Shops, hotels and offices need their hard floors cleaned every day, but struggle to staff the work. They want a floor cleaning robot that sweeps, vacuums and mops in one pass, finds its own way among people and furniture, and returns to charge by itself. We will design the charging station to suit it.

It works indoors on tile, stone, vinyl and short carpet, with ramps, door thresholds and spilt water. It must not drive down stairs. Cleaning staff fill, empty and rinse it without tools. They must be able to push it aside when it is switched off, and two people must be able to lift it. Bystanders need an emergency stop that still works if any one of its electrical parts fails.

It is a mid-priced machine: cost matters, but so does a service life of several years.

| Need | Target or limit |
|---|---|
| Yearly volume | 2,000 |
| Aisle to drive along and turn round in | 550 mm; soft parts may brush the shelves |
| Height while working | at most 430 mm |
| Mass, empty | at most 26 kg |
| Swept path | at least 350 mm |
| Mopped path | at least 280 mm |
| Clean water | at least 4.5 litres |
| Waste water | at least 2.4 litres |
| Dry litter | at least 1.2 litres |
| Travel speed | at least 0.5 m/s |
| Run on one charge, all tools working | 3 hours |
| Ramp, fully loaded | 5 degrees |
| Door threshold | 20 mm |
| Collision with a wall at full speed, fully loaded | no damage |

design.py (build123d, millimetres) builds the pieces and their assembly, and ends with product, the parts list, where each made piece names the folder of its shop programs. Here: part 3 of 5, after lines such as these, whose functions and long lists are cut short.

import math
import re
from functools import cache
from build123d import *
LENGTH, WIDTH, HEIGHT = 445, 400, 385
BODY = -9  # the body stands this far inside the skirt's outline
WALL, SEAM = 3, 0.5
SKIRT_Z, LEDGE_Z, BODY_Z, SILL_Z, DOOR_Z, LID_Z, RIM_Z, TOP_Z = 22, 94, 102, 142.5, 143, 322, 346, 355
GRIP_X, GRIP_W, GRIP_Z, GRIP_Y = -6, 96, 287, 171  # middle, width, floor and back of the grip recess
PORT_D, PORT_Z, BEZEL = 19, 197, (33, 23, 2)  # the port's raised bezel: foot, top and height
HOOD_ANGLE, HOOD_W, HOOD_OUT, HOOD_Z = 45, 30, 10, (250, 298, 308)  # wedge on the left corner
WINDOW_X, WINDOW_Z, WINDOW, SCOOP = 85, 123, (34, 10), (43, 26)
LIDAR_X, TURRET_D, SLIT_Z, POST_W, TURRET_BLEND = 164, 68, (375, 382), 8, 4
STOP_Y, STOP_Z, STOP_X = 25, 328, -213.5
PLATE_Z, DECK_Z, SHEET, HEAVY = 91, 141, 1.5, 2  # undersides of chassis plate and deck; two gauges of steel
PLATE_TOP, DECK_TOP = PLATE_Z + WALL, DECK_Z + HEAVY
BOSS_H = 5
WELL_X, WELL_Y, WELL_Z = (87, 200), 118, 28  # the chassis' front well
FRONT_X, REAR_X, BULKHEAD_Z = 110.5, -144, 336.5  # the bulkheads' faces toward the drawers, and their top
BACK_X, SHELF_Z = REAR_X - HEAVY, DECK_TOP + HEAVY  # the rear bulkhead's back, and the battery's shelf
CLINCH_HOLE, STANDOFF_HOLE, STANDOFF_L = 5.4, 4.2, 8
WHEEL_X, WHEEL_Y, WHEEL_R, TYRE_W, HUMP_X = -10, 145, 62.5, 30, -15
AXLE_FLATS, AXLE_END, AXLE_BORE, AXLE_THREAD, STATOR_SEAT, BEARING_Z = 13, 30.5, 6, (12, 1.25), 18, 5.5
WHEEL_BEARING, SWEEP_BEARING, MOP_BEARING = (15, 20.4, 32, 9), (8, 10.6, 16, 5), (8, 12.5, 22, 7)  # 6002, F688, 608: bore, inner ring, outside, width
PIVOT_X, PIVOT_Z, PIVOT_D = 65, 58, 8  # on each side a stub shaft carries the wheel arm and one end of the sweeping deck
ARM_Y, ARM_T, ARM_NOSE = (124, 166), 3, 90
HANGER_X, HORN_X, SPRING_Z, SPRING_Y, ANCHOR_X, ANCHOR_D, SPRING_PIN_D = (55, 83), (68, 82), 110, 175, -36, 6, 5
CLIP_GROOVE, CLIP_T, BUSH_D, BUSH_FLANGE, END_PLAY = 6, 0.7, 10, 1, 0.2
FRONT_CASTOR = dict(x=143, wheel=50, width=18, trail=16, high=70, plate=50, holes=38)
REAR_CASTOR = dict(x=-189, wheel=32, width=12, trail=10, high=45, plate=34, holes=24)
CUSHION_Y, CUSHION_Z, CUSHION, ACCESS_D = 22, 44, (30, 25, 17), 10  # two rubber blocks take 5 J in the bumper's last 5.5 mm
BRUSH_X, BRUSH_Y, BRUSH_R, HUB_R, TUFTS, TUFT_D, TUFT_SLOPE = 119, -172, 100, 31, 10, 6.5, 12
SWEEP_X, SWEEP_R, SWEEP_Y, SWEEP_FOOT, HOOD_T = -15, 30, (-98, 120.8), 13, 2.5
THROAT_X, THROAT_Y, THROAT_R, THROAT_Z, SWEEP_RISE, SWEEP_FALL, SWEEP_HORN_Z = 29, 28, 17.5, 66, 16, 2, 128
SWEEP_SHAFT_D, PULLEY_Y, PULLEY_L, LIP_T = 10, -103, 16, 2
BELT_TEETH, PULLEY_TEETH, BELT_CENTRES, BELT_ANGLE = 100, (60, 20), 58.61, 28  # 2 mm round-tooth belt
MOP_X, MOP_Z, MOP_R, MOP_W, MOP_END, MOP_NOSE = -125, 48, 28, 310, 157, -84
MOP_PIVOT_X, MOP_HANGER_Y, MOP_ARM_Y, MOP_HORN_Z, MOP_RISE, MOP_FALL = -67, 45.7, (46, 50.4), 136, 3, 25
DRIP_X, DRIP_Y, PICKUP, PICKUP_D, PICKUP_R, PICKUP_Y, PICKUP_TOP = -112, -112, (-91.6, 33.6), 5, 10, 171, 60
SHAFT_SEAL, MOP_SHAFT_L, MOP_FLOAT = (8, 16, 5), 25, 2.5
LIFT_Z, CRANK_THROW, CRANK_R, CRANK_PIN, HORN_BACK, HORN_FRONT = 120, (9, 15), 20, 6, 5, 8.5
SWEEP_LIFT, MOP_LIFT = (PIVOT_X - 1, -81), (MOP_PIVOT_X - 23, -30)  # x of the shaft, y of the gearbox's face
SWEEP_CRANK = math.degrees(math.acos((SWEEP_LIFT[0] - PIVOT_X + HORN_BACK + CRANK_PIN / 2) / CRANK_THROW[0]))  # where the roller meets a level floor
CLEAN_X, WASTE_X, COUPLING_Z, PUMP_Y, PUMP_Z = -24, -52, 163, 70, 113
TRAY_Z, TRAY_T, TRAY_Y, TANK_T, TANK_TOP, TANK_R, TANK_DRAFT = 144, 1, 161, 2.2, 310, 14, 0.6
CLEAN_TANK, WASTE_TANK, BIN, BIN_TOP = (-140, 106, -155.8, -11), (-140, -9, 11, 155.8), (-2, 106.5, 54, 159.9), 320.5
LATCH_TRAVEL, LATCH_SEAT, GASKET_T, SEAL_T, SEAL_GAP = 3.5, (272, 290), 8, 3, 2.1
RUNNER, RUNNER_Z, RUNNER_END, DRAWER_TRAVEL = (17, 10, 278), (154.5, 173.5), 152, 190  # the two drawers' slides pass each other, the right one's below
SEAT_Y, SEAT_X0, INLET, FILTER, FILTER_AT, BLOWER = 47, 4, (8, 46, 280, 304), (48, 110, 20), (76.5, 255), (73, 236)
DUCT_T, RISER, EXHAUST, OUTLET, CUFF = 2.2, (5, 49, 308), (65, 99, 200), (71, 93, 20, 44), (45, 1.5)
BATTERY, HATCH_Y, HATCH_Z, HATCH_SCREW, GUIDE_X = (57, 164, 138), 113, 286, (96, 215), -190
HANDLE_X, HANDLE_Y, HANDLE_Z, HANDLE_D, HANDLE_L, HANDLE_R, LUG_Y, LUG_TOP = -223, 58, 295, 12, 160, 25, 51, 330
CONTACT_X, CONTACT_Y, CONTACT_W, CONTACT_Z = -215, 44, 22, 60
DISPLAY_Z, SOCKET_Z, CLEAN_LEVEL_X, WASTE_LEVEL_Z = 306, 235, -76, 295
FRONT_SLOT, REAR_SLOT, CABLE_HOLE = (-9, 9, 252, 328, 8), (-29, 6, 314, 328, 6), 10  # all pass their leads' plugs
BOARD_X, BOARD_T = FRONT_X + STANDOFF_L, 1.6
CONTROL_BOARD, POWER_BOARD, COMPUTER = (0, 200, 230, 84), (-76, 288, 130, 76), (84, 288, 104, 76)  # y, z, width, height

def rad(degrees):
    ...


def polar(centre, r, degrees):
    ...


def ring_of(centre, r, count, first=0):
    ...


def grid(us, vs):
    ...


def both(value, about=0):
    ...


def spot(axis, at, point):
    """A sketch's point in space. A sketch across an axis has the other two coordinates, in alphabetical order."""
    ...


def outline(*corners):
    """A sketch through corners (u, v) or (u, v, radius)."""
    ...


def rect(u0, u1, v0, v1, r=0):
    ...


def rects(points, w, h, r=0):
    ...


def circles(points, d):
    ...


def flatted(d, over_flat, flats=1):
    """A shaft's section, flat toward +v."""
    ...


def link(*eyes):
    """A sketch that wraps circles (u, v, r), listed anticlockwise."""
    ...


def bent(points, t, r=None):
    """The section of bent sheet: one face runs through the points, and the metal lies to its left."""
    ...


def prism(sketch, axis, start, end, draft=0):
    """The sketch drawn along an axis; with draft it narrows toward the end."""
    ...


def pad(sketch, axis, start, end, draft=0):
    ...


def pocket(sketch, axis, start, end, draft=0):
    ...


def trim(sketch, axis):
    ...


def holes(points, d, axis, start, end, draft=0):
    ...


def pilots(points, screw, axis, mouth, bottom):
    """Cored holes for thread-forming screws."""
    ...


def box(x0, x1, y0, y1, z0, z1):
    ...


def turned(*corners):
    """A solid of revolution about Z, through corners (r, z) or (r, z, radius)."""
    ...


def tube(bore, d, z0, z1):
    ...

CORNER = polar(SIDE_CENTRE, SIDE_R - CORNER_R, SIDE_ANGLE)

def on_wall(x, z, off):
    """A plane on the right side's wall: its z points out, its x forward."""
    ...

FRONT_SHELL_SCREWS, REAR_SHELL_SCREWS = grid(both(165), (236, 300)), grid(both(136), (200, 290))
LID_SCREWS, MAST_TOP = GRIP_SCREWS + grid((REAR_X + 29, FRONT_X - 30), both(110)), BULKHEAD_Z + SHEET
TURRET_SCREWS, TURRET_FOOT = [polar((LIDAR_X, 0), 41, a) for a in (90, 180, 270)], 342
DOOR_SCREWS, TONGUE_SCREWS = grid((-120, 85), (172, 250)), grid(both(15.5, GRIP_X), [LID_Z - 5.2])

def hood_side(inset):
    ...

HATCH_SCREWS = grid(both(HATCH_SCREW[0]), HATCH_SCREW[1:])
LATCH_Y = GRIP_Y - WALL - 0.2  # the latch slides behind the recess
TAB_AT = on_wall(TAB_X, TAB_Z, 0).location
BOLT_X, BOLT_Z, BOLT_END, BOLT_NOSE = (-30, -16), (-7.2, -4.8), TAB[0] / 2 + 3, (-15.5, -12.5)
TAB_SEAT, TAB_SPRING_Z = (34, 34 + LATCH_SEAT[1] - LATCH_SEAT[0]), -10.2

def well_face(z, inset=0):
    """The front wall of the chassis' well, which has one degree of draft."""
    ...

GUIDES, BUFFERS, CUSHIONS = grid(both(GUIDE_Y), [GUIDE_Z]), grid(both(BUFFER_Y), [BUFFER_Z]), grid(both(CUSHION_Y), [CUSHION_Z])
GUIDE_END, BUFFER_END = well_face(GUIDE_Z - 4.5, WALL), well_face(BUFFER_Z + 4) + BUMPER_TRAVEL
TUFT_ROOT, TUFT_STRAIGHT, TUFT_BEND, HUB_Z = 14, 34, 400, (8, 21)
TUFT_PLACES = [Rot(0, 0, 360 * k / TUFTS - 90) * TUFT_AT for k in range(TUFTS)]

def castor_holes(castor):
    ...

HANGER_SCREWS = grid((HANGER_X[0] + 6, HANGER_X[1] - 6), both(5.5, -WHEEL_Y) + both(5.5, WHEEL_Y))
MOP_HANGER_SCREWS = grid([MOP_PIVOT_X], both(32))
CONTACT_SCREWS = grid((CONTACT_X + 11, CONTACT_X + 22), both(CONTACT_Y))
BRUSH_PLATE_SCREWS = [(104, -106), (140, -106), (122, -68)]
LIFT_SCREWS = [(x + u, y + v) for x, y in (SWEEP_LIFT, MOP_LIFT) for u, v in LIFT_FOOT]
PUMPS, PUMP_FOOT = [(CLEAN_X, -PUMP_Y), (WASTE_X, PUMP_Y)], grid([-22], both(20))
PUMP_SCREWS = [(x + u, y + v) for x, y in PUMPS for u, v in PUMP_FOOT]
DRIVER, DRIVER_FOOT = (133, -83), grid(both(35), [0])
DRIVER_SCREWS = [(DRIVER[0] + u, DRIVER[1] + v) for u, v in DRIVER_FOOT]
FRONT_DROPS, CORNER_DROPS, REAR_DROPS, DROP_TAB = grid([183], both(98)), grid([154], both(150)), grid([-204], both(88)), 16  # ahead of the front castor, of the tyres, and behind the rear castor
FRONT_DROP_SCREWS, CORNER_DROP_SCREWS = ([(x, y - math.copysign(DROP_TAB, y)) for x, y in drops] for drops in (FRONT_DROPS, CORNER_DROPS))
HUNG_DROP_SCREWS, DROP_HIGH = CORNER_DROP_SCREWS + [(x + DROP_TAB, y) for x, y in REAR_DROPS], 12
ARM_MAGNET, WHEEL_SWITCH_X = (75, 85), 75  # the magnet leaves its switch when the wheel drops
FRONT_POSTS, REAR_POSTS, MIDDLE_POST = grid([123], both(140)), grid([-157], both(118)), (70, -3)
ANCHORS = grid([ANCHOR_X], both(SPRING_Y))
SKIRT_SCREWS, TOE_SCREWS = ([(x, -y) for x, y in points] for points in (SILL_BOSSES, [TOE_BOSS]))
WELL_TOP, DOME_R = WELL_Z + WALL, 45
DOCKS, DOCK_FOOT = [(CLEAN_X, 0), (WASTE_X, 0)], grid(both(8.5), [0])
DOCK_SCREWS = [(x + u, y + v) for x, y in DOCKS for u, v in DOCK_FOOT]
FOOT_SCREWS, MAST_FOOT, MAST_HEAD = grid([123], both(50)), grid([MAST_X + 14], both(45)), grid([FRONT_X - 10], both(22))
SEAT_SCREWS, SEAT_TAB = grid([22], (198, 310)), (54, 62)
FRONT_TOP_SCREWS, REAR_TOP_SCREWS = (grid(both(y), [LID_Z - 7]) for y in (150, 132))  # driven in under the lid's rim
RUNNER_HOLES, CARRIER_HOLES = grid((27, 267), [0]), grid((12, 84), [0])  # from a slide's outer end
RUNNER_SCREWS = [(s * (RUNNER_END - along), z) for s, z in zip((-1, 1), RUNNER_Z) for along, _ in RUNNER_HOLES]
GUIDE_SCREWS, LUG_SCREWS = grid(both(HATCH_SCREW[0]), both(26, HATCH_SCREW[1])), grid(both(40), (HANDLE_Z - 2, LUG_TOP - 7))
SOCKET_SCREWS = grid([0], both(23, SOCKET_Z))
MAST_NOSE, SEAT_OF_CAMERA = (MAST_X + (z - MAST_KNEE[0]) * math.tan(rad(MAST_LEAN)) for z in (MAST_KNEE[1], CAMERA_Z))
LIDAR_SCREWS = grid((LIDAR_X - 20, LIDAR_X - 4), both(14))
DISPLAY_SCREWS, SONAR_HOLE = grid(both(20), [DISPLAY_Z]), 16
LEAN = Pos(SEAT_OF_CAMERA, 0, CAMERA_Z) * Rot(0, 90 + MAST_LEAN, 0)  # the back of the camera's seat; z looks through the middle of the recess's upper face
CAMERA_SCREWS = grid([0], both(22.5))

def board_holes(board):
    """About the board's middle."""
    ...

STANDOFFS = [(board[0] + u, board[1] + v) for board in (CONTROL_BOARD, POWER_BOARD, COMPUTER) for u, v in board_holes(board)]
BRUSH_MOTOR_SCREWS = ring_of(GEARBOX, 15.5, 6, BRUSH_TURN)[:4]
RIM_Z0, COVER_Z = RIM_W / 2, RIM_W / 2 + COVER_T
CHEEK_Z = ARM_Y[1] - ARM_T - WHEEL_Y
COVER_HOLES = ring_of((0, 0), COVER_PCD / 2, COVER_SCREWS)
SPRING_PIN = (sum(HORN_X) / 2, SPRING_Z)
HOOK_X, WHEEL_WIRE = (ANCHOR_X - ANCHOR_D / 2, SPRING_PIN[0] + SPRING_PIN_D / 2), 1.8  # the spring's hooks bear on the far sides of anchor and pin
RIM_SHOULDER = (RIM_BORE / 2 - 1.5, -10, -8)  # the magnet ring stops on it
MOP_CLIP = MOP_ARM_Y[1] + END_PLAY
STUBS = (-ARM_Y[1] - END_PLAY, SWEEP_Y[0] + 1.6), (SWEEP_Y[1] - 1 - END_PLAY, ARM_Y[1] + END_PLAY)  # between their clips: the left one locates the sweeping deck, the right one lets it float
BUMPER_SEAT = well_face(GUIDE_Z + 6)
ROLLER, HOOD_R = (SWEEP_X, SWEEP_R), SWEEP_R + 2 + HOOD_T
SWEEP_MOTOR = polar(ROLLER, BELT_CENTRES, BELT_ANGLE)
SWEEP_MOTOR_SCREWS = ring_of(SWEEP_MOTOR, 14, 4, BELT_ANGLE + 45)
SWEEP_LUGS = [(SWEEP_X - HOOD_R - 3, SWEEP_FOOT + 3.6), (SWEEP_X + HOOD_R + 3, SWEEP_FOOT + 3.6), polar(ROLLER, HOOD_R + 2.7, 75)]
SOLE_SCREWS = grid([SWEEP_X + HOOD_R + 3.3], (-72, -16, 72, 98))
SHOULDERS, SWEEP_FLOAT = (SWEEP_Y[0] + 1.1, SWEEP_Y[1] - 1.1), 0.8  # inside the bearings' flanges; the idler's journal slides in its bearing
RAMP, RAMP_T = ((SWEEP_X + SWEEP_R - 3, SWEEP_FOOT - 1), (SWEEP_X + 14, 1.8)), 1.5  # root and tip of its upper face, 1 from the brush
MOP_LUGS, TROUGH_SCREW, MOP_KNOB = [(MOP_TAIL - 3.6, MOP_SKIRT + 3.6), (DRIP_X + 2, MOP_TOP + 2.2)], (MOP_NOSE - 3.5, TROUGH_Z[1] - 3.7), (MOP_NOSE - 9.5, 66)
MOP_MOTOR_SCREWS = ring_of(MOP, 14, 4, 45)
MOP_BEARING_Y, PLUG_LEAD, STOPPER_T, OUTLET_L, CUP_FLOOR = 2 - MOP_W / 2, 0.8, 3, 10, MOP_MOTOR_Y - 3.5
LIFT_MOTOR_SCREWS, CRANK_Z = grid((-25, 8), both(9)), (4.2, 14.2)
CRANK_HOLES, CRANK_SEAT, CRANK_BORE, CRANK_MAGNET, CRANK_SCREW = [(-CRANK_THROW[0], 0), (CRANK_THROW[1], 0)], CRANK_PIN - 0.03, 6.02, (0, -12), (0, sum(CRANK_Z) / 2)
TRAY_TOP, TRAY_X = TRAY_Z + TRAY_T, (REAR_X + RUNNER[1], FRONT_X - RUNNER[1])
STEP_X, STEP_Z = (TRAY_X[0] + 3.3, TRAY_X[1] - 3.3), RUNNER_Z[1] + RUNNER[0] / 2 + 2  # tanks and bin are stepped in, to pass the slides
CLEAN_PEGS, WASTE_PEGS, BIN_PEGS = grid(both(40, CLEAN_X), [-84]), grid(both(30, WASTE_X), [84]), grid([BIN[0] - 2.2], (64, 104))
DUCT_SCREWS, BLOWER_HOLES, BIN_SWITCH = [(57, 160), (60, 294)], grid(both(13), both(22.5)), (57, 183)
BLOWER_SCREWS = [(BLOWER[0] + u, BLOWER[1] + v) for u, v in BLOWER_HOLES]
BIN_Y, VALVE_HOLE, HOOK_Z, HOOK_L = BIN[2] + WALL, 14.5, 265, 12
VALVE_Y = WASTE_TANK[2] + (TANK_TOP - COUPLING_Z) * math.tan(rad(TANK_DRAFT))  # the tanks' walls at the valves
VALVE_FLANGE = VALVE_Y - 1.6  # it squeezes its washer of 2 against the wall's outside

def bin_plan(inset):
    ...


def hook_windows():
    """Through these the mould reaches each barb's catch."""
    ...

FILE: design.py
@cache
def make_bin_lid():
    (w, h, depth), catch = FILTER, BIN_Y + HOOK_L + 0.2
    with BuildPart() as lid:
        pad(bin_plan(0), "y", BIN[2], BIN_Y)
        pad(bin_plan(TANK_T + SEAL_GAP), "y", BIN_Y, BIN_Y + 6, TANK_DRAFT)
        pocket(bin_plan(TANK_T + SEAL_GAP + 1.5), "y", BIN_Y + 6, BIN_Y, 1)
        for x, way in zip(BIN[:2], (-1, 1)):  # hooks, which overlap by 0.7
            pad(rect(x - way, x + way * 1.4, *both(7, HOOK_Z)), "y", BIN[2], BIN_Y, 0.6)
            pad(rect(x + way * 1.1, x + way * 3, *both(7, HOOK_Z)), "y", BIN[2], catch + 4, 0.6)
            pad(outline(*[(x + way * out, y) for out, y in ((0.15, catch), (1.6, catch), (1.6, catch + 3.6), (0.2, catch + 0.6))]), "z", *both(4, HOOK_Z))
        add(hook_windows(), mode=Mode.SUBTRACT)
        pad(rects([FILTER_AT], w + 3, h + 3, 3), "y", BIN_Y, BIN[2] + depth + 1.8, 0.6)
        pocket(rects([FILTER_AT], w - 0.8, h - 0.8, 1), "y", BIN[2], BIN[2] + depth, 0.5)  # grips the filter's foam edge
        pocket(rects([FILTER_AT], w - 6, h - 6, 1), "y", BIN[2], BIN[3])
        pocket(rect(*INLET, 4), "y", BIN[2], BIN_Y)
        pad(circles([BIN_SWITCH], 9.4), "y", BIN_Y, BIN_Y + 1.8, 1)
        holes([BIN_SWITCH], 6.1, "y", BIN[2], BIN_Y)  # for the magnet that lets the blower run
    return lid.part


@cache
def make_bin_seal():
    with BuildPart() as seal:  # the bin squeezes it by 0.9 of its 3, and so holds its lid
        pad(bin_plan(TANK_T + SEAL_GAP - SEAL_T), "y", BIN_Y, BIN_Y + SEAL_T)
        pocket(bin_plan(TANK_T + SEAL_GAP), "y", BIN_Y, BIN_Y + SEAL_T)
    return seal.part


@cache
def make_bin_flap():
    x0, x1, z0, z1 = INLET
    with BuildPart() as flap:  # bonded along its top: the air lifts it, and it falls shut on the dirt
        pad(rect(x0 - 1.8, x1 + 1.8, z0 - 3, z1 + 10, 2), "y", BIN_Y, BIN_Y + 0.8)
    return flap.part

@cache
def make_bin_seat():
    face = SEAT_Y + SHEET
    with BuildPart() as seat:
        pad(bent([(FRONT_X, 12), (FRONT_X, face), (SEAT_X0, face)], SHEET), "z", DECK_TOP, LID_Z - 2)
        pad(rect(*SEAT_TAB, DECK_Z, DECK_TOP), "y", SEAT_Y, face)
        grille = rects([(BLOWER[0] + 6.5 * k, BLOWER[1]) for k in range(-2, 3)], 4.5, 34, 2)  # guards the impeller while the bin is out
        for opening in (rect(*INLET, 4), grille, circles(BLOWER_SCREWS, 3.4), circles(DUCT_SCREWS, 4), circles([BIN_SWITCH], CABLE_HOLE), rect(0, SEAT_TAB[0] - 2, DECK_Z, DECK_TOP + CUFF[1] + 0.3)):
            pocket(opening, "y", SEAT_Y, face)
        pocket(rect(TRAY_X[1] - 1, WIDTH, DECK_Z, STEP_Z + 1), "y", 0, face)  # the slides pass here
        holes(SEAT_SCREWS, CLINCH_HOLE, "x", FRONT_X - SHEET, FRONT_X)
    return seat.part


@cache
def make_gasket():
    face = SEAT_Y + SHEET
    (x0, x1, z0, z1), (w, h, depth), land = INLET, FILTER, GASKET_T
    with BuildPart() as gasket:  # the bin squeezes it by 2.5 of its 8
        (rear, front), (low, top) = both(w / 2 - 3 + land, FILTER_AT[0]), both(h / 2 - 3 + land, FILTER_AT[1])
        pad(outline((x0 - land, z0 - land, 6), (rear, z0 - land, 3), (rear, low, 6), (front, low, 6), (front, top, 6), (x0 - land, top, 6)), "y", face, face + GASKET_T)
        for opening in (rect(*INLET, 4), rects([FILTER_AT], w - 6, h - 6, 4)):
            pocket(opening, "y", face, face + GASKET_T)
    return gasket.part


def duct_forms(inset):
    """The riser to the bin, and the exhaust, which is open below. The seat closes both."""
    (x0, x1, top), foot, waist = RISER, DECK_TOP + CUFF[1], BLOWER[0] - 36  # the riser narrows to pass the blower
    with BuildSketch() as riser:
        add(outline((x0, foot, 4), (x1, foot, 4), (x1, BLOWER[1] - 41, 4), (waist, BLOWER[1] - 18, 4), (waist, BLOWER[1] + 18, 4), (x1, BLOWER[1] + 33, 4), (x1, top, 4), (x0, top, 4)))
        if inset:
            offset(amount=-inset)
    return [prism(riser.sketch, "y", SEAT_Y, 8 + inset, 0.6),
            prism(rect(EXHAUST[0] + inset, EXHAUST[1] - inset, DECK_TOP - 10, EXHAUST[2] - inset, 4 - inset), "y", SEAT_Y, 10 + inset, 0.6)]


def duct_foot():
    """All above the duct's underside, which has draft."""
    return prism(outline((0, DECK_TOP + 0.6), (SEAT_Y, DECK_TOP), (SEAT_Y, HEIGHT), (0, HEIGHT)), "x", 0, FRONT_X)


def outlet_notch():
    x0, x1, y0, y1 = OUTLET
    return prism(outline((x0 - 0.3, y0 - 0.3), (x1 + 0.3, y0 - 0.3), (x1 + 0.6, SEAT_Y), (x0 - 0.6, SEAT_Y)), "z", EXHAUST[2] - 4, EXHAUST[2])


def spigot_bore():
    return prism(circles([(THROAT_X, THROAT_Y)], 2 * (THROAT_R - DUCT_T) + 0.3), "z", DECK_Z - 14, DECK_TOP + CUFF[1] + DUCT_T + 1, 0.6)


@cache
def make_duct():
    with BuildPart() as duct:
        add(duct_forms(0))
        add(duct_foot(), mode=Mode.INTERSECT)
        pad(rect(RISER[1] - 1, EXHAUST[0] + 1, *both(12, DUCT_SCREWS[0][1] + 2)) + link((*DUCT_SCREWS[1], 5), (RISER[1] - 6, DUCT_SCREWS[1][1], 5)), "y", SEAT_Y - DUCT_T, SEAT_Y)
        pad(circles(DUCT_SCREWS, 7.4), "y", SEAT_Y, SEAT_Y - 12, 0.6)
        add(Pos(THROAT_X, THROAT_Y) * turned((0, DECK_Z - 14), (THROAT_R - 1.2, DECK_Z - 14), (THROAT_R, DECK_Z - 10), (THROAT_R, DECK_TOP + CUFF[1] + 1), (0, DECK_TOP + CUFF[1] + 1)))  # its nose finds the hose
        add(duct_forms(DUCT_T) + [spigot_bore(), outlet_notch()], mode=Mode.SUBTRACT)
        pilots(DUCT_SCREWS, 3.5, "y", SEAT_Y, SEAT_Y - 12)
    return duct.part


# Boards, which lie about their middles with x along the robot's y
def bare_board(board):
    with BuildPart() as part:
        pad(rects([(0, 0)], *board[2:], 3), "z", 0, BOARD_T)
        holes(board_holes(board), 3.2, "z", 0, BOARD_T)
    return part.part


@cache
def make_control_board():
    return bare_board(CONTROL_BOARD)


@cache
def make_power_board():
    return bare_board(POWER_BOARD)


# Standard parts
HEADS = {("TAPPING", 2.9): (5.5, 2.4), ("TAPPING", 3.5): (6.6, 2.9), ("TAPPING", 4.2): (8, 3.5), ("ISO7380", 3): (5.7, 1.65), ("ISO7380", 4): (7.6, 2.2), ("ISO7380", 5): (9.5, 2.75), ("ISO4762", 3): (5.5, 3)}


def hexagon(flats):
    with BuildSketch() as sketch:
        RegularPolygon(flats / 2, 6, major_radius=False)
    return sketch.sketch


def thread_sizes(size):
    family, numbers = size.split()
    return family, *map(float, numbers.lstrip("M").split("x"))


@cache
def make_screw(size):
    family, d, length = thread_sizes(size)
    r = d / 2
    tip = [(0, -length), (0.2 * r, -length), (r, 0.8 * d - length)] if family == "TAPPING" else [(0, -length), (0.78 * r, -length), (r, 0.12 * d - length)]
    head, high = HEADS.get((family, d), (0, 0))
    top = {"ISO10642": [(r, -0.62 * d), (1.12 * d, 0)], "ISO4026": [(r, 0)], "ISO4762": [(r, 0), (head / 2, 0), (head / 2, high)]}.get(family)
    top = top or [(r, 0), (head / 2, 0), (head / 2, high * (0.55 if family == "TAPPING" else 0.2)), (head / 3, high)]
    with BuildPart() as screw:
        add(turned(*tip, *top, (0, high)))
        pocket(hexagon(0.55 * d), "z", high, high - 0.35 * d)
    return screw.part


@cache
def make_nut(d, flats, high):
    with BuildPart() as nut:
        pad(hexagon(flats), "z", 0, high)
        holes([(0, 0)], d, "z", 0, high)
    return nut.part


@cache
def make_ring(bore, d, high):
    return tube(bore, d, 0, high)


@cache
def make_dowel(d, length):
    return turned((0, 0), (0.4 * d, 0), (d / 2, 0.1 * d), (d / 2, length - 0.1 * d), (0.4 * d, length), (0, length))


@cache
def make_magnet():
    return turned((0, 0), (3, 0), (3, 3), (0, 3))


@cache
def make_clinch_nut(d=4, hole=CLINCH_HOLE, outside=7.9, high=2):
    return turned((d / 2, -0.9), (hole / 2, -0.9), (hole / 2, 0), (outside / 2, 0), (outside / 2, high), (d / 2, high))


@cache
def make_insert():
    return tube(4, 5, -8, 0)


@cache
def make_clip():
    with BuildPart() as clip:
        add(tube(CLIP_GROOVE, 12, 0, CLIP_T))
        pocket(outline((-2.65, 0), (2.65, 0), (2.65, 2.4), (3.4, 6), (-3.4, 6), (-2.65, 2.4)), "z", 0, CLIP_T)
    return clip.part


@cache
def make_bush():
    return turned((PIVOT_D / 2 + 0.02, -3), (BUSH_D / 2 + 0.02, -3), (BUSH_D / 2 + 0.02, 0), (7.5, 0), (7.5, BUSH_FLANGE), (PIVOT_D / 2 + 0.02, BUSH_FLANGE))


@cache
def make_grommet(bore, hole):
    r = hole / 2
    return turned((bore / 2, -2), (r + 2, -2), (r + 2, 0), (r, 0), (r, SHEET), (r + 2, SHEET), (r + 2, SHEET + 2), (bore / 2, SHEET + 2))


@cache
def make_blank():
    r = ACCESS_D / 2
    return turned((0, -WALL - 1.5), (r + 0.2, -WALL - 1.5), (r + 1, -WALL), (r, -WALL), (r, 0), (r + 2, 0), (r + 1.5, 1.2), (0, 1.2))


def make_edge_trim(slot, axis, near, far):
    u0, u1, v0, v1, r = slot
    round_slot = lambda out: rect(u0 - out, u1 + out, v0 - out, v1 + out, r + out)
    with BuildPart() as edge:
        pad(round_slot(1.2), axis, near - 0.8, far + 0.8)
        pocket(round_slot(2) - round_slot(0), axis, near, far)
        pocket(round_slot(-0.8), axis, near - 1, far + 1)
    return edge.part


@cache
def make_lead_bush():
    return turned((2.2, -6), (AXLE_BORE / 2 + 0.05, -6), (AXLE_BORE / 2 + 0.05, 0), (4.5, 0), (4.5, 1), (2.2, 1))


@cache
def make_thumb_screw():
    """Folded out, it stands 9 proud of the hatch for finger and thumb; the slot takes a coin or a driver."""
    with BuildPart() as screw:
        add(turned((0, -10), (1.6, -10), (2, -9.5), (2, 0), (4, 0), (4, 7), (7, 7), (7, 14, 0.6), (0, 14)))
        add(tube(16, 20, 11, 13) & box(-10, 10, -1, 10, 0, 14))
        pad(circles([(0, 12)], 1.6), "x", -9, 9)
        pocket(rects([(0, 0)], 2, 15), "z", 14, 11.5)
    return screw.part


@cache
def make_mop_knob():
    with BuildPart() as screw:
        add(turned((0, -10), (1.6, -10), (2, -9.5), (2, 0), (5, 0), (5, 17.5), (11, 17.5), (11, 26, 1.5), (0, 26)))
        holes(ring_of((0, 0), 12.5, 6), 7, "z", 17.5, 26)
    return screw.part


@cache
def make_runner():
    """A slide's outer member: it lies along x, with z toward the drawer."""
    high, thick, length = RUNNER
    half = [(high / 2, 0), (high / 2, 8), (high / 2 - 2.2, 8), (high / 2 - 2.2, 6.8), (high / 2 - 1.2, 6.8), (high / 2 - 1.2, 1.2)]
    with BuildPart() as runner:
        pad(outline(*half, *[(-y, z) for y, z in half[::-1]]), "x", 0, length)
        pad(rect(*both(high / 2), 0, 8), "x", length - 2, length)
        pad(circles(RUNNER_HOLES, 5.5), "z", 0, 4.2)
        holes(RUNNER_HOLES, 3, "z", 0, 4.2)
    return runner.part


@cache
def make_carrier():
    """The inner member, with its two rows of balls. The out-stop and the lever that frees it are inside"""
    high, thick, length = RUNNER
    half = [(5.5, 9), (5.5, 6.75), (high / 2 - 1.25, 6.75), (high / 2 - 1.25, 1.25), (5.5, 1.25), (5.5, 3), (4.3, 3), (4.3, 7.8)]
    with BuildPart() as carrier:
        pad(outline(*half, *[(-y, z) for y, z in half[::-1]]), "x", 0, length - 2)
        pad(circles(CARRIER_HOLES, 9), "z", 9, thick)
        pad(circles(CARRIER_HOLES, 5.5), "z", 5, 9)
        holes(CARRIER_HOLES, 3, "z", 5, thick)
    return carrier.part


@cache
def make_inner_ring(bearing):
    bore, ring, outside, width = bearing
    return tube(bore, ring, 0, width)


@cache
def make_outer_ring(bearing, flange=0):
    """With its seals, which stand back from both faces."""
    bore, ring, outside, width = bearing
    r, land, seal = outside / 2, outside / 2 - (outside - bore) / 7, ring / 2 + 0.05
    collar = [(r + 1, 0), (r + 1, flange), (r, flange)] if flange else [(r, 0)]
    return turned((seal, 0.3), (land, 0.3), (land, 0), *collar, (r, width), (land, width), (land, width - 0.3), (seal, width - 0.3))


# Motors, each on its face with its shaft along z
def tapped(points, z, depth, d=3, pitch=0.5):
    return [{"male": False, "d": d, "pitch": pitch, "from": [x, y, z], "to": [x, y, z + depth]} for x, y in points]


def d_shaft(d, over_flat, length, flat):
    pad(circles([(0, 0)], d), "z", -4, length - flat)
    pad(flatted(d, over_flat), "z", length - flat, length)


BRUSH_MOTOR_HOLES, SWEEP_MOTOR_HOLES, MOP_MOTOR_HOLES = ring_of((0, -7), 15.5, 6), ring_of((0, 0), 14, 4, BELT_ANGLE + 45), ring_of((0, 0), 14, 4, 45)
BRUSH_SHAFT_L = WELL_Z - HUB_Z[0] - 2.5


@cache
def make_brush_motor():
    with BuildPart() as motor:
        add(Pos(0, -7) * turned((0, 0), (18.5, 0), (18.5, -22), (17.25, -22), (17.25, -56, 1), (5, -56), (5, -58.8), (0, -58.8)))
        pad(circles([(0, 0)], 12), "z", 0, 6)
        holes([(0, 0)], 6.05, "z", -4, 6)
        holes(BRUSH_MOTOR_HOLES, 3, "z", 0, -4)
    return motor.part


@cache
def make_brush_shaft():
    with BuildPart() as shaft:
        d_shaft(6, 5.5, BRUSH_SHAFT_L, 10)
        holes([(0, 0)], 3, "z", BRUSH_SHAFT_L, BRUSH_SHAFT_L - 8)
    return shaft.part


@cache
def make_sweep_motor():
    with BuildPart() as motor:
        add(turned((2.53, 2), (8, 2), (8, 0), (18, 0), (18, -6), (17.6, -6), (17.6, -44), (18, -44), (18, -50, 1.5), (0, -50), (0, -42), (8.3, -42), (8.3, -10), (2.53, -10)))
        holes(SWEEP_MOTOR_HOLES, 3, "z", 0, -5)
    return motor.part


@cache
def make_sweep_rotor():
    return turned((0, -41.9), (8, -41.9), (8, -10.1), (2.5, -10.1), (2.5, 21), (0, 21))


@cache
def make_mop_motor():
    with BuildPart() as motor:
        add(turned((4.03, 2.5), (11, 2.5), (11, 0), (18, 0), (18, -33), (17.9, -33), (17.9, -86, 1), (6, -86), (6, -90), (0, -90), (0, -4), (4.03, -4)))
        holes(MOP_MOTOR_HOLES, 3, "z", 0, -6)
    return motor.part


@cache
def make_mop_shaft():
    with BuildPart() as shaft:
        d_shaft(8, 7, MOP_SHAFT_L, 15)
    return shaft.part


@cache
def make_lift_motor():
    with BuildPart() as motor:
        pad(rect(-31, 15, -16, 16, 3), "z", -25, 0)
        pad(circles([(0, -12.5)], 24.4), "x", -31, -70)
        pad(circles([(0, 0)], 10), "z", 0, HEAVY)
        holes([(0, 0)], 6.05, "z", -4, HEAVY)
        holes(LIFT_MOTOR_SCREWS, 3, "z", 0, -5)
    return motor.part


@cache
def make_lift_shaft():
    with BuildPart() as shaft:
        d_shaft(6, 5.5, CRANK_Z[1], CRANK_Z[1] - CRANK_Z[0])
    return shaft.part


@cache
def make_lift_switch():
    with BuildPart() as board:
        pad(rect(-9, 4, -16, 16, 1) + rect(0, 30, -5.5, 5.5), "z", HEAVY, HEAVY + 1.6)
        pad(rect(21, 30, -4, 4), "z", HEAVY, HEAVY + 6)
        holes([(0, 0)], 7, "z", HEAVY, HEAVY + 2)
    return board.part


@cache
def make_stator():
    with BuildPart() as stator:
        r = STATOR_SEAT / 2 + 0.015
        add(turned((r, -5), (12, -5), (12, -3), (25, -3), (25, -7), (41.5, -7), (41.5, 7), (25, 7), (25, 3), (12, 3), (12, 5), (r, 5)))
        with PolarLocations(0, 18):
            add(prism(rect(29, 39.5, -4.6, 4.6, 1.5), "z", -9, 9))  # coils
        pocket(rect(-3, 3, 0, 22), "z", -3, 3)  # way for the leads
    return stator.part


@cache
def make_blower():
    with BuildPart() as blower:
        x0, x1, y0, y1 = OUTLET
        add(turned((16, 0), (35, 0), (35, -29, 4), (22, -29), (22, -42, 2), (0, -42), (0, -24), (24, -24), (24, -6), (16, -6)))
        outlet = BLOWER[0] - x1, BLOWER[0] - x0, y0 - SEAT_Y, y1 - SEAT_Y
        pad(rect(*outlet), "y", 0, EXHAUST[2] - 4 - BLOWER[1])
        pocket(rect(outlet[0] + 2, outlet[1] - 2, outlet[2] + 3, outlet[3] - 3), "y", -2, -50)
        holes([(0, 0)], 48, "z", -6, -24)
        holes(BLOWER_HOLES, 3, "z", 0, -5)
    return blower.part


@cache
def make_impeller():
    with BuildPart() as impeller:
        add(turned((0, -24), (3, -24), (3, -22), (22, -22), (22, -20.5), (3.5, -20.5), (3, -9), (0, -8)))
        with PolarLocations(0, 9):
            add(prism(outline((7, 0), (20.5, 5), (20.2, 6), (6.7, 1)), "z", -21, -9))
    return impeller.part


@cache
def make_pump():
    middle = PUMP_Z - PLATE_TOP - BOSS_H
    with BuildPart() as pump:
        pad(rects([(0, middle)], 30, 2 * middle, 4), "x", -11, 11)
        pad(circles([(0, middle)], 27), "x", -11, -58)
        pad(link(*[(x, y, 4.5) for x, y in PUMP_FOOT]), "z", 0, 2)
        pad(circles([(0, middle)], 5), "y", -24, 24)  # barbs for 4 mm hose
        holes([(0, middle)], 3, "y", -24, 24)
        holes(PUMP_FOOT, 4, "z", 0, 2)
    return pump.part


# Belt drive, brushes, hose and castors
PITCH_R = [teeth / math.pi for teeth in PULLEY_TEETH]
BELT_TILT = math.degrees(math.asin((PITCH_R[0] - PITCH_R[1]) / BELT_CENTRES))
BELT_RUN = BELT_CENTRES * math.cos(rad(BELT_TILT))
PULLEY_PHASE = [BELT_ANGLE + 90 - BELT_TILT + math.degrees(along / r) for along, r in zip((1, BELT_RUN - 1), PITCH_R)]
PULLEYS = [dict(teeth=PULLEY_TEETH[0], bore=8, hub=20, flange=42, screw=4), dict(teeth=PULLEY_TEETH[1], bore=5, hub=16, flange=16, screw=3)]


@cache
def make_pulley(which):
    teeth, bore, hub, flange, screw = PULLEYS[which].values()
    r = PITCH_R[which] - 0.254
    with BuildSketch() as toothed:
        Circle(r)
        with PolarLocations(r, teeth):
            Rectangle(1.5, 1.25, mode=Mode.SUBTRACT)
    with BuildPart() as pulley:
        pad(circles([(0, 0)], hub), "z", 0, 7)
        pad(circles([(0, 0)], flange), "z", 7, 8)
        pad(toothed.sketch, "z", 8, PULLEY_L - 1)
        pad(circles([(0, 0)], flange), "z", PULLEY_L - 1, PULLEY_L)
        holes([(0, 0)], bore, "z", 0, PULLEY_L)
        holes([(0, 3.5)], screw, "x", 0, hub)
    return pulley.part


def on_belt(along, out):
    """The point so far along the belt, clockwise from the top of the large pulley, and so far outside its pitch line."""
    centres, angle = [(0, 0), (BELT_CENTRES, 0)], 90 - BELT_TILT
    for start, end, wrap in ((0, 1, 180 - 2 * BELT_TILT), (1, 0, 180 + 2 * BELT_TILT)):
        if along < BELT_RUN:
            return polar(polar(centres[start], PITCH_R[start] + out, angle), along, angle - 90)
        along -= BELT_RUN
        if along < rad(wrap) * PITCH_R[end] or not end:
            return polar(centres[end], PITCH_R[end] + out, angle - math.degrees(along / PITCH_R[end]))
        along, angle = along - rad(wrap) * PITCH_R[end], angle - wrap


@cache
def make_belt():
    tooth = [(-0.62, -0.27), (-0.3, -0.9), (0.3, -0.9), (0.62, -0.27)]
    with BuildPart() as belt:
        pad(link((0, 0, PITCH_R[0] + 0.38), (BELT_CENTRES, 0, PITCH_R[1] + 0.38)), "z", -3, 3)
        pocket(outline(*[on_belt(2 * k + 1 + u, out) for k in range(BELT_TEETH) for u, out in tooth]), "z", -3, 3)
    return belt.part


@cache
def make_brush_shell():
    """Half of the roller brush. The halves close round the shaft, and are changed from below."""
    length = SHOULDERS[1] - SHOULDERS[0] - 2.6
    with BuildSketch() as section:
        Circle(14)
        with PolarLocations(SWEEP_R / 2, 4):
            Rectangle(SWEEP_R - 0.2, 4)
    with BuildPart() as brush:
        add(Solid.extrude_linear_with_rotation(section.face(), (0, 0, 0), (0, 0, length), 120))  # four spiral rows
        holes([(0, 0)], SWEEP_SHAFT_D - 0.25, "z", 0, length)
        trim(rect(0.1, WIDTH, -WIDTH, WIDTH), "z")
    return brush.part


@cache
def make_hose():
    """It drops through the deck and hangs by its flange, so that the duct's spigot can be pushed into it."""
    bore, length, folds = THROAT_R - 0.85, DECK_TOP - THROAT_Z + 10, 10
    step = (length - 30) / folds
    outside = [point for k in range(folds) for point in ((bore + 1.4, 12 + k * step), (bore + 3.6, 12 + (k + 0.5) * step))]
    flange = [(bore + 2.4, length), (CUFF[0] / 2, length), (CUFF[0] / 2, length + CUFF[1]), (bore, length + CUFF[1])]
    return turned((bore, 0), (bore + 2.4, 0), (bore + 2.4, 11), *outside, (bore + 1.4, length - 18), (bore + 2.4, length - 17), *flange)


def castor_race(castor):
    """The swivel race's radius and the height of its underside."""
    return 0.36 * castor["plate"], castor["high"] - 0.4 * (castor["high"] - castor["wheel"]) - 1


def castor_axle(castor):
    return castor["x"] - castor["trail"], castor["wheel"] / 2


def castor_plate(castor, hole):
    r, low = castor_race(castor)
    with BuildPart() as plate:
        pad(rects([(0, 0)], castor["plate"], castor["plate"], 4), "z", castor["high"] - 2, castor["high"])
        pad(circles([(0, 0)], 2 * r), "z", low, castor["high"] - 2)
        holes([(x - castor["x"], y) for x, y in castor_holes(castor)], hole, "z", low, castor["high"])
        holes([(0, 0)], 8.1, "z", low, castor["high"] - 2)
    return plate.part


def castor_fork(castor):
    (r, top), half, axle = castor_race(castor), castor["width"] / 2 + 0.3, (-castor["trail"], castor["wheel"] / 2)
    with BuildPart() as fork:
        pad(circles([(0, 0)], 2 * r), "z", top - 2.5, top)
        pad(circles([(0, 0)], 8), "z", top, castor["high"] - 2.1)
        for s in (1, -1):
            pad(outline((-0.6 * r, top), (0.6 * r, top), (axle[0] + 4, axle[1] - 6, 3), (axle[0] - 7, axle[1] - 6, 3)), "y", s * half, s * (half + 2))
        pad(circles([axle], 6), "y", -half - 2, half + 2)
    return fork.part


def castor_wheel(castor):
    r, half = castor["wheel"] / 2, castor["width"] / 2
    side = [(3.05, half), (6, half), (7, half - 2), (r - 7, half - 2), (r - 6, half), (r, half, 3)]
    return turned(*[(u, -v, *rest) for u, v, *rest in side], *side[::-1])


# Sensors, battery and couplings
@cache
def make_lidar():
    with BuildPart() as lidar:
        add(turned((0, 0), (28, 0), (28, 28, 2), (6, 28), (6, 24), (0, 24)))
        holes([(x - LIDAR_X, y) for x, y in LIDAR_SCREWS], 3, "z", 0, 6)
    return lidar.part


@cache
def make_lidar_head():
    with BuildPart() as head:
        add(turned((0, 24), (5.95, 24), (5.95, 28.3), (27.5, 28.3), (27.5, 43.4, 1), (0, 43.4)))
        holes(grid(both(8), [39]), 6, "x", 24, 30)  # emitter and receiver
    return head.part


@cache
def make_camera():
    with BuildPart() as camera:
        pad(rects([(0, 0)], 22, 80, 8), "z", SHEET, SHEET + 20)
        holes(grid([0], (-25, -8, 10, 25)), 8, "z", SHEET + 19, SHEET + 20)
        holes(CAMERA_SCREWS, 3, "z", SHEET, SHEET + 6)
    return camera.part


def panel_module(screws, width, high, depth):
    """A cased module that is screwed to an upright plate from behind."""
    with BuildPart() as module:
        pad(rects([(0, 0)], width, high, 2), "z", 0, depth)
        pocket(rects([(0, 0)], width - 8, high - 6, 1), "z", depth - 0.5, depth)
        holes([(y, 0) for y, z in screws], 3, "z", 0, 5)
    return module.part


@cache
def make_sonar():
    return turned((0, -15), (8, -15), (8, -5), (11.5, -5), (11.5, -WALL), (PORT_D / 2 - 0.03, -WALL), (PORT_D / 2 - 0.03, 0, 0.6), (0, 0))


@cache
def make_block(length, width, high):
    """A potted sensor."""
    with BuildPart() as sensor:
        pad(rects([(0, 0)], length, width, 1.5), "z", 0, high)
    return sensor.part


@cache
def make_drop_sensor():
    with BuildPart() as sensor:
        pad(rects([(0, 0)], 8, 12, 1), "z", -WALL, 0)
        pad(rects([(0, 0)], 12, 16, 1.5), "z", 0, DROP_HIGH)
        pad(link((0, 0, 5), (0, DROP_TAB, 4)), "z", BOSS_H, BOSS_H + 2)
        holes([(0, DROP_TAB)], 4, "z", BOSS_H, BOSS_H + 2)
    return sensor.part


@cache
def make_driver():
    with BuildPart() as driver:
        pad(rects([(0, 0)], 78, 52, 4), "z", 0, 2)
        pad(rects([(0, 0)], 60, 52, 2), "z", 2, 22)
        pocket(rects([(5 * k, 0) for k in range(-3, 4)], 2.5, 30), "z", 15, 22)  # fins
        holes(DRIVER_FOOT, 4, "z", 0, 2)
    return driver.part


@cache
def make_computer():
    with BuildPart() as computer:
        add(bare_board(COMPUTER))
        pad(rects([(8, 4)], 56, 46, 2), "z", BOARD_T, 18)
        pocket(rects([(8 + 6 * k, 4) for k in range(-4, 5)], 3.5, 48), "z", 6, 18)  # heat sink
        pad(rects(grid([-38], (-18, -6, 6, 18)), 14, 9), "z", BOARD_T, 10)  # sockets
    return computer.part


@cache
def make_battery():
    depth, width, high = BATTERY
    with BuildPart() as battery:
        pad(rect(-depth, 0, 0, high, 4), "y", -width / 2, width / 2)
        pocket(rects([(0, SOCKET_Z - SHELF_Z)], 12.2, 32.2, 2), "x", 0, -8)
        pocket(rects([(0, SOCKET_Z - SHELF_Z)], 16, 60, 4), "x", 0, -4)
        pocket(rects([(0, high / 2)], 80, 24, 8), "x", -depth, 9 - depth)  # grip
    return battery.part


@cache
def make_socket():
    with BuildPart() as socket:
        pad(rects([(0, 0)], 12, 32, 2), "z", -9.4, 16)
        pad(rects([(0, 0)], 16, 56, 3), "z", 0, 2.5)
        holes([(y, z - SOCKET_Z) for y, z in SOCKET_SCREWS], 3.4, "z", 0, 2.5)
    return socket.part


@cache
def make_dock():
    port = COUPLING_Z - DECK_TOP
    with BuildPart() as dock:
        pad(rects([(0, 0)], 23, 18, 2), "z", 0, port + 9)
        pad(circles([(0, 0)], 5), "z", 0, -8)  # barb for 4 mm hose
        holes([(0, port)], 10, "y", -9, 6)
        holes([(0, port)], 13, "y", -9, -7, 37)  # its mouth leads the plug in
        holes([(0, 0)], 3, "z", -8, port)
        holes(DOCK_FOOT, 3, "z", 0, 7)
    return dock.part


@cache
def make_valve():
    return turned((2, -21), (7, -21), (7, -VALVE_FLANGE), (10, -VALVE_FLANGE), (10, -9.2), (4.95, -9.2), (4.95, -4), (4.2, -3), (2, -3))


@cache
def make_dip_elbow():
    """On the clean tank's valve: the pump draws the tank down to 1.5 above its floor."""
    foot = TRAY_TOP + TANK_T + 1.5 - COUPLING_Z
    with BuildPart() as elbow:
        pad(circles([(0, 0)], 4.04), "z", -14, -21)
        pad(circles([(0, 0)], 7), "z", -21, -29)
        pad(circles([(0, -25)], 6), "y", 0, foot)
        holes([(0, 0)], 3, "z", -14, -26.5)
        holes([(0, -25)], 3.6, "y", 0, foot)
    return elbow.part


@cache
def make_strainer():
    return turned((2, 0), (PICKUP_D / 2, 0), (PICKUP_D / 2, 4), (3.2, 4), (3.2, 200), (0, 200), (0, 199.7), (2.9, 199.7), (2.9, 4.3), (2, 4.3))


@cache
def make_filter():
    w, h, depth = FILTER
    with BuildPart() as element:
        pad(rects([(0, 0)], w, h, 1), "z", 0, depth)
        pocket(rects([(2.5 * k, 0) for k in range(-8, 9)], 1.2, h - 8), "z", 0, depth - 4)  # pleats, behind a foam pre-filter
    return element.part


@cache
def make_stop_button():
    with BuildPart() as body:
        add(turned((0, -20), (11, -20), (11, 0), (14.75, 0), (14.75, 5, 1), (9.05, 5), (9.05, -4), (0, -4)))
    return body.part


@cache
def make_stop_knob():
    return turned((0, 1), (9, 1), (9, 10), (12, 11), (19.5, 19.5, 1), (18, 23, 4), (0, 26))


@cache
def make_main_switch():
    with BuildPart() as switch:
        add(turned((0, -18), (10, -18), (10, 0), (11.5, 0), (11.5, 2, 1), (0, 2)))
        for s in (1, -1):  # snap wings
            pad(outline((s * 9.6, -4.05), (s * 10.5, -4.05), (s * 9.6, -11)), "x", -2, 2)
        add(prism(outline((-7, 2), (7, 2), (7, 4.5), (0, 2.8), (-7, 2.4)), "x", -8, 8) & prism(circles([(0, 0)], 15), "z", 2, 5))
    return switch.part


@cache
def make_stop_contacts():
    with BuildPart() as block:
        pad(rects([(0, 0)], 26, 26, 2), "z", -14, -23)
        pad(rects(grid(both(5.5), [0]), 10, 26, 1), "z", -23, -42)
        holes([(0, 0)], 22, "z", -14, -20)
    return block.part


# Where the copies stand. Of a pair, the first is the right one
WAYS = {sign + axis: [int(sign + "1") * (axis == name) for name in "xyz"] for sign in "+-" for axis in "xyz"}
TURNS = {"+x": Rot(0, 90, 90), "-x": Rot(0, -90, -90), "+y": Rot(-90, 0, 180), "-y": Rot(90, 0, 0), "+z": Rot(0, 0, 0), "-z": Rot(0, 180, 0)}


def facing(way, at, points):
    """Places whose z points along a way, at points of a plane across it."""
    return [Pos(spot(way[1], at, point)) * TURNS[way] for point in points]


def outward(y, points):
    return facing("-y", -y, points) + facing("+y", y, points)


def inward(y, points):
    return facing("+y", -y, points) + facing("-y", y, points)


def on_each(frames, places):
    return [frame * place for frame in frames for place in places]


def at(way, level, point):
    return facing(way, level, [point])[0]


PIVOT, MOP_PIVOT, FLIP = (PIVOT_X, PIVOT_Z), (MOP_PIVOT_X, PIVOT_Z), Rot(180, 0, 0)
WHEELS = outward(WHEEL_Y, [(WHEEL_X, WHEEL_R)])
LIFTS = [at("-y", y, (x, LIFT_Z)) for x, y in (SWEEP_LIFT, MOP_LIFT)]
CRANKS = [LIFTS[0] * Rot(0, 0, SWEEP_CRANK), LIFTS[1]]
PULLEY_AT = [at("-y", PULLEY_Y, centre) * Rot(0, 0, phase) for centre, phase in zip((ROLLER, SWEEP_MOTOR), PULLEY_PHASE)]
WINDOW_AT, HOOD_FRAME = on_wall(WINDOW_X, WINDOW_Z, BODY).location, Pos(*CORNER) * Rot(0, 0, HOOD_ANGLE)
STOP_AT, BLOWER_AT, LIDAR_AT = at("-x", STOP_X, (STOP_Y, STOP_Z)), at("+y", SEAT_Y, BLOWER), Pos(LIDAR_X, 0, MAST_TOP)
BOSS_TOP, WELL_BOSS_TOP, FOOT_TOP, FACE_X = PLATE_TOP + BOSS_H, WELL_TOP + BOSS_H, DECK_TOP + SHEET, FRONT_X + SHEET
HOOD_FOOT, HOOD_TIP = hood_side(1.6)[:2]
EDGE_AT = HOOD_FRAME * Pos(HOOD_FOOT[0], 0, HOOD_FOOT[1]) * Rot(0, math.degrees(math.atan2(HOOD_TIP[0] - HOOD_FOOT[0], HOOD_TIP[1] - HOOD_FOOT[1])), 0) * Pos(0, 0, 46) * TURNS["-x"]
SPRING_HEAD = SPRING_Y + 2.5
RUNNERS = [Plane((x, s * RUNNER_END, z), x_dir=(0, -s, 0), z_dir=(way, 0, 0)).location for s, z in zip((-1, 1), RUNNER_Z) for x, way in ((FRONT_X, -1), (REAR_X, 1))]
HUNG_DROP_Z, TAB_SPRING = PLATE_Z - DROP_HIGH, [TAB_AT * Pos(sum(BOLT_X) / 2, y, TAB_SPRING_Z) for y in TAB_SEAT]

PLACES = {
    "Tuft": on_each([Pos(BRUSH_X, BRUSH_Y)], TUFT_PLACES),
    "Door latch": [Pos(GRIP_X, -LATCH_Y), Pos(GRIP_X, LATCH_Y) * Rot(0, 0, 180)],
    "Latch spring": facing("+z", LATCH_SEAT[0], grid([GRIP_X], both(TRAY_Y + 3.3))) + [Pos(TAB_SPRING[0].position)],
    "Bumper spring": facing("+x", BUMPER_SEAT, GUIDES),
    "Bumper washer": facing("-x", GUIDE_END, GUIDES),

    "Bumper magnet": facing("+x", BUFFER_END, BUFFERS),
    "Bumper switch": [Pos(well_face(z + 2, WALL), y, z + 2) * Rot(0, 1, 0) * TURNS["-x"] for y, z in BUFFERS],
    "Bumper cushion": [Pos(well_face(z), y, z) * Rot(0, 1, 0) * TURNS["+x"] for y, z in CUSHIONS],
    "Blanking plug": [Pos(sum(WELL_X) - well_face(z), y, z) * Rot(0, -1, 0) * TURNS["-x"] for y, z in GUIDES],
    "Drop sensor": [Pos(x, y, z) * Rot(0, 0, 180 * (y > 0)) for drops, z in ((FRONT_DROPS, WELL_TOP), (CORNER_DROPS, HUNG_DROP_Z)) for x, y in drops]
    + [Pos(x, y, HUNG_DROP_Z) * Rot(0, 0, -90) for x, y in REAR_DROPS],
    "Wheel switch": outward(ARM_Y[1] + 1.5, [(WHEEL_SWITCH_X, PLATE_Z - 5)]),
    "Arm magnet": outward(ARM_Y[1] - ARM_T, [ARM_MAGNET]),
    "Charging contact": [Pos(0, y) for y in both(CONTACT_Y)],
    "Wheel hanger": [Pos(0, y) for y in both(WHEEL_Y)],
    "Spring anchor": facing("+z", DECK_TOP - 50, ANCHORS),
    "Wheel spring": facing("+x", HOOK_X[0] - WHEEL_WIRE / 2, grid(both(SPRING_Y), [SPRING_Z])),
    "Spring pin nut": outward(ARM_Y[1], [SPRING_PIN]) + inward(ARM_Y[1] - ARM_T, [SPRING_PIN]),
    "Bush": outward(ARM_Y[0] + ARM_T, [PIVOT]) + inward(ARM_Y[1] - ARM_T, [PIVOT]) + [at("-y", SWEEP_Y[0] - HEAVY, PIVOT), at("+y", SWEEP_Y[1] + HEAVY, PIVOT)],
    "Clip": outward(STUBS[1][1], [PIVOT]) + outward(MOP_CLIP, [MOP_PIVOT]) + [at("+y", STUBS[0][1], PIVOT), at("-y", STUBS[1][0], PIVOT)],
    **dict.fromkeys(["Axle", "Stator", "Rim", "Tyre"], WHEELS),
    "Rotor": on_each(WHEELS, [Pos(0, 0, RIM_SHOULDER[2])]),
    "Wheel cover": on_each(WHEELS, [FLIP, Pos()]),
    **dict.fromkeys(["Wheel bearing inner", "Wheel bearing outer"], on_each(WHEELS, [FLIP * Pos(0, 0, BEARING_Z), Pos(0, 0, BEARING_Z)])),
    "Encoder": on_each(WHEELS, [FLIP * Pos(0, 0, 3)]),
    "Encoder ring": on_each(WHEELS, [FLIP * Pos(0, 0, BEARING_Z)]),
    "Axle spacer": on_each(WHEELS, [Pos(0, 0, BEARING_Z + WHEEL_BEARING[3])]),
    "Lead bush": on_each(WHEELS, [Pos(0, 0, AXLE_END)]),
    "Axle washer": on_each(WHEELS, [Pos(0, 0, CHEEK_Z + ARM_T)]),
    "Axle nut": on_each(WHEELS, [Pos(0, 0, CHEEK_Z + ARM_T + 2.5)]),
    "Brush shell": on_each([at("+y", SHOULDERS[0] + 1.3, ROLLER)], [Pos(), Rot(0, 0, 180)]),
    "Side seal": [Pos(0, SWEEP_Y[0]), Pos(0, SWEEP_Y[1] - RAMP_T)],
    **dict.fromkeys(["Roller bearing inner", "Roller bearing outer"], [at("-y", SHOULDERS[0], ROLLER), at("+y", SHOULDERS[1], ROLLER)]),
    **dict.fromkeys(["Lift bracket", "Lift motor", "Lift switch"], LIFTS),
    **dict.fromkeys(["Lift shaft", "Crank"], CRANKS),
    "Crank pin": [crank * Pos(*hole, CRANK_Z[0]) for crank, hole in zip(CRANKS, CRANK_HOLES)],
    "Crank magnet": on_each(CRANKS, [Pos(*CRANK_MAGNET, CRANK_Z[0])]),
    "Tray peg": facing("+z", TRAY_Z, CLEAN_PEGS + WASTE_PEGS + BIN_PEGS),
    **dict.fromkeys(["Runner", "Runner carrier"], RUNNERS),
    "Tank dock": [Pos(CLEAN_X, 0, DECK_TOP), Pos(WASTE_X, 0, DECK_TOP) * Rot(0, 0, 180)],
    "Tank valve": [at("+y", 0, (CLEAN_X, COUPLING_Z)), at("-y", 0, (WASTE_X, COUPLING_Z))],
    **{name: [at("-y", -y, (CLEAN_X, COUPLING_Z)), at("+y", y, (WASTE_X, COUPLING_Z))] for name, y in (("Valve washer", VALVE_FLANGE), ("Valve nut", VALVE_Y + TANK_T + 0.1))},
    "Level sensor": [Pos(CLEAN_LEVEL_X, -5, DECK_TOP) * Rot(0, 0, 90), at("+x", REAR_X, (5, WASTE_LEVEL_Z))],
    "Deck nut": facing("-z", DECK_Z, FOOT_SCREWS + MAST_FOOT),
    "Front nut": facing("-z", BULKHEAD_Z - SHEET, MAST_HEAD) + facing("-x", FRONT_X, FRONT_TOP_SCREWS),
    "Rear nut": facing("+x", REAR_X, REAR_TOP_SCREWS + REAR_SHELL_SCREWS),
    "Seat nut": facing("-x", FRONT_X - SHEET, SEAT_SCREWS),
    "Socket nut": facing("-x", BACK_X, SOCKET_SCREWS),
    "Guide nut": facing("-x", BACK_X - SHEET, GUIDE_SCREWS),
    "Hatch nut": facing("+x", GUIDE_X + SHEET, HATCH_SCREWS),
    "Bracket nut": facing("-x", BACK_X - HEAVY, LUG_SCREWS),
    "Standoff": facing("+x", FRONT_X, STANDOFFS),
    "Battery guide": [Pos(0, 0, HATCH_SCREW[1]) * FLIP, Pos(0, 0, HATCH_SCREW[1])],
    "Thumb screw": facing("-x", GUIDE_X - WALL, HATCH_SCREWS),
    "Friction washer": outward(LUG_Y, [(HANDLE_X, HANDLE_Z)]),
    "Handle nut": inward(LUG_Y - HEAVY, [(HANDLE_X, HANDLE_Z)]),
}

SCREWS = {
    "Front castor screw": ("TAPPING 4.2x13", facing("-z", FRONT_CASTOR["high"] - 2, castor_holes(FRONT_CASTOR))),
    "Rear castor screw": ("TAPPING 3.5x13", facing("-z", REAR_CASTOR["high"] - 2, castor_holes(REAR_CASTOR))),
    "Hanger screw": ("TAPPING 4.2x13", facing("-z", PLATE_Z - HEAVY, HANGER_SCREWS + MOP_HANGER_SCREWS)),
    "Contact screw": ("TAPPING 3.5x9.5", facing("-z", PLATE_Z - 1, CONTACT_SCREWS)),
    "Brush plate screw": ("TAPPING 3.5x9.5", facing("-z", WELL_Z - HEAVY, BRUSH_PLATE_SCREWS)),
    "Brush motor screw": ("ISO7380 M3x5", facing("-z", WELL_Z - HEAVY, BRUSH_MOTOR_SCREWS)),
    "Hub screw": ("ISO7380 M3x8", facing("-z", HUB_Z[0], [(BRUSH_X, BRUSH_Y)])),
    "Chassis screw": ("TAPPING 3.5x9.5", facing("+z", BOSS_TOP + 2, LIFT_SCREWS + PUMP_SCREWS) + facing("+z", WELL_BOSS_TOP + 2, DRIVER_SCREWS + FRONT_DROP_SCREWS)),
    "Drop screw": ("TAPPING 3.5x9.5", facing("-z", PLATE_Z - BOSS_H - 2, HUNG_DROP_SCREWS)),
    "Cover screw": ("ISO10642 M3x10", on_each(PLACES["Wheel cover"], facing("+z", COVER_Z, COVER_HOLES))),
    "Spring pin": ("ISO7380 M5x20", outward(SPRING_HEAD, [SPRING_PIN])),
    "Hood screw": ("TAPPING 3.5x13", facing("+y", SWEEP_Y[1] + HEAVY, SWEEP_LUGS) + facing("-y", SWEEP_Y[0] - HEAVY, SWEEP_LUGS[:1]) + facing("-y", SWEEP_Y[0] - HEAVY - 2, SWEEP_LUGS[1:])),
    "Sole screw": ("TAPPING 3.5x9.5", facing("-z", SWEEP_FOOT - 1, SOLE_SCREWS)),
    "Sweep motor screw": ("ISO7380 M3x6", facing("-y", SWEEP_Y[0] - HEAVY, SWEEP_MOTOR_SCREWS)),
    "Large set screw": ("ISO4026 M4x5", [PULLEY_AT[0] * at("+x", PULLEYS[0]["bore"] / 2 + 5, (0, 3.5))]),
    "Small set screw": ("ISO4026 M3x5", [PULLEY_AT[1] * at("+x", PULLEYS[1]["bore"] / 2 + 5, (0, 3.5))]),
    "Mop motor screw": ("ISO7380 M3x8", facing("-y", CUP_FLOOR, MOP_MOTOR_SCREWS)),
    "Cap screw": ("TAPPING 2.9x13", facing("+y", MOP_END + HOOD_T, MOP_LUGS) + facing("-y", -MOP_END - HOOD_T, [TROUGH_SCREW])),
    "Lift motor screw": ("ISO7380 M3x6", on_each(LIFTS, facing("+z", HEAVY, LIFT_MOTOR_SCREWS))),
    "Crank screw": ("ISO4026 M5x10", on_each(CRANKS, [at("+y", 2.5 + 10, CRANK_SCREW)])),
    "Bumper screw": ("TAPPING 3.5x13", facing("-x", GUIDE_END - 0.8, GUIDES)),
    "Skirt screw": ("TAPPING 3.5x13", facing("-z", PLATE_Z, SKIRT_SCREWS)),
    "Toe screw": ("TAPPING 2.9x9.5", facing("-z", PLATE_Z, TOE_SCREWS)),
    "Dock screw": ("ISO7380 M3x8", facing("-z", DECK_Z, DOCK_SCREWS)),
    "Deck screw": ("TAPPING 4.2x16", facing("+z", DECK_TOP, [MIDDLE_POST]) + facing("+z", FOOT_TOP, FRONT_POSTS) + facing("+z", SHELF_Z, REAR_POSTS)),
    "Foot screw": ("ISO7380 M4x6", facing("+z", FOOT_TOP, FOOT_SCREWS)),
    "Mast screw": ("ISO7380 M4x6", facing("+z", FOOT_TOP, MAST_FOOT) + facing("+z", MAST_TOP, MAST_HEAD)),
    "Top plate screw": ("ISO7380 M4x6", facing("+x", FACE_X + SHEET, FRONT_TOP_SCREWS) + facing("-x", BACK_X - SHEET, REAR_TOP_SCREWS)),
    "Seat screw": ("ISO7380 M4x6", facing("+x", FACE_X, SEAT_SCREWS)),
    "Guide screw": ("ISO7380 M4x6", facing("+x", REAR_X, GUIDE_SCREWS)),
    "Bracket screw": ("ISO7380 M4x8", facing("+x", REAR_X, LUG_SCREWS)),
    "Runner screw": ("ISO7380 M3x5", facing("+x", FACE_X, RUNNER_SCREWS) + facing("-x", BACK_X, RUNNER_SCREWS)),
    "Tray screw": ("ISO7380 M3x5", on_each(RUNNERS, facing("+z", RUNNER[1] + TRAY_T, CARRIER_HOLES))),
    "Socket screw": ("ISO7380 M3x6", facing("+x", REAR_X + 2.5, SOCKET_SCREWS)),
    "Duct screw": ("TAPPING 3.5x13", facing("+y", SEAT_Y + SHEET, DUCT_SCREWS)),
    "Blower screw": ("ISO7380 M3x6", facing("+y", SEAT_Y + SHEET, BLOWER_SCREWS)),
    "Board screw": ("ISO7380 M3x6", facing("+x", BOARD_X + BOARD_T, STANDOFFS)),
    "Sensor screw": ("ISO7380 M3x5", facing("-z", BULKHEAD_Z, LIDAR_SCREWS) + facing("-x", MAST_NOSE, DISPLAY_SCREWS) + on_each([LEAN], facing("-z", 0, CAMERA_SCREWS))),
    "Front shell screw": ("TAPPING 3.5x13", facing("-x", FRONT_X, FRONT_SHELL_SCREWS)),
    "Rear shell screw": ("ISO7380 M4x8", facing("-x", BACK_X - WALL, REAR_SHELL_SCREWS)),
    "Turret screw": ("TAPPING 2.9x9.5", facing("-z", TURRET_FOOT, TURRET_SCREWS)),
    "Lid screw": ("TAPPING 3.5x13", facing("-z", BULKHEAD_Z, LID_SCREWS)),
    "Door screw": ("TAPPING 3.5x13", inward(TRAY_Y - TRAY_T, DOOR_SCREWS)),
    "Tongue screw": ("TAPPING 2.9x9.5", inward(TRAY_Y - TRAY_T, TONGUE_SCREWS)),
    "Handle bolt": ("ISO7380 M5x25", outward(HANDLE_Y + HANDLE_D / 2, [(HANDLE_X, HANDLE_Z)])),
}
PLACES.update({name: places for name, (size, places) in SCREWS.items()})


def each(name, piece=None):
    return [place * (piece or make_screw(SCREWS[name][0])) for place in PLACES[name]]
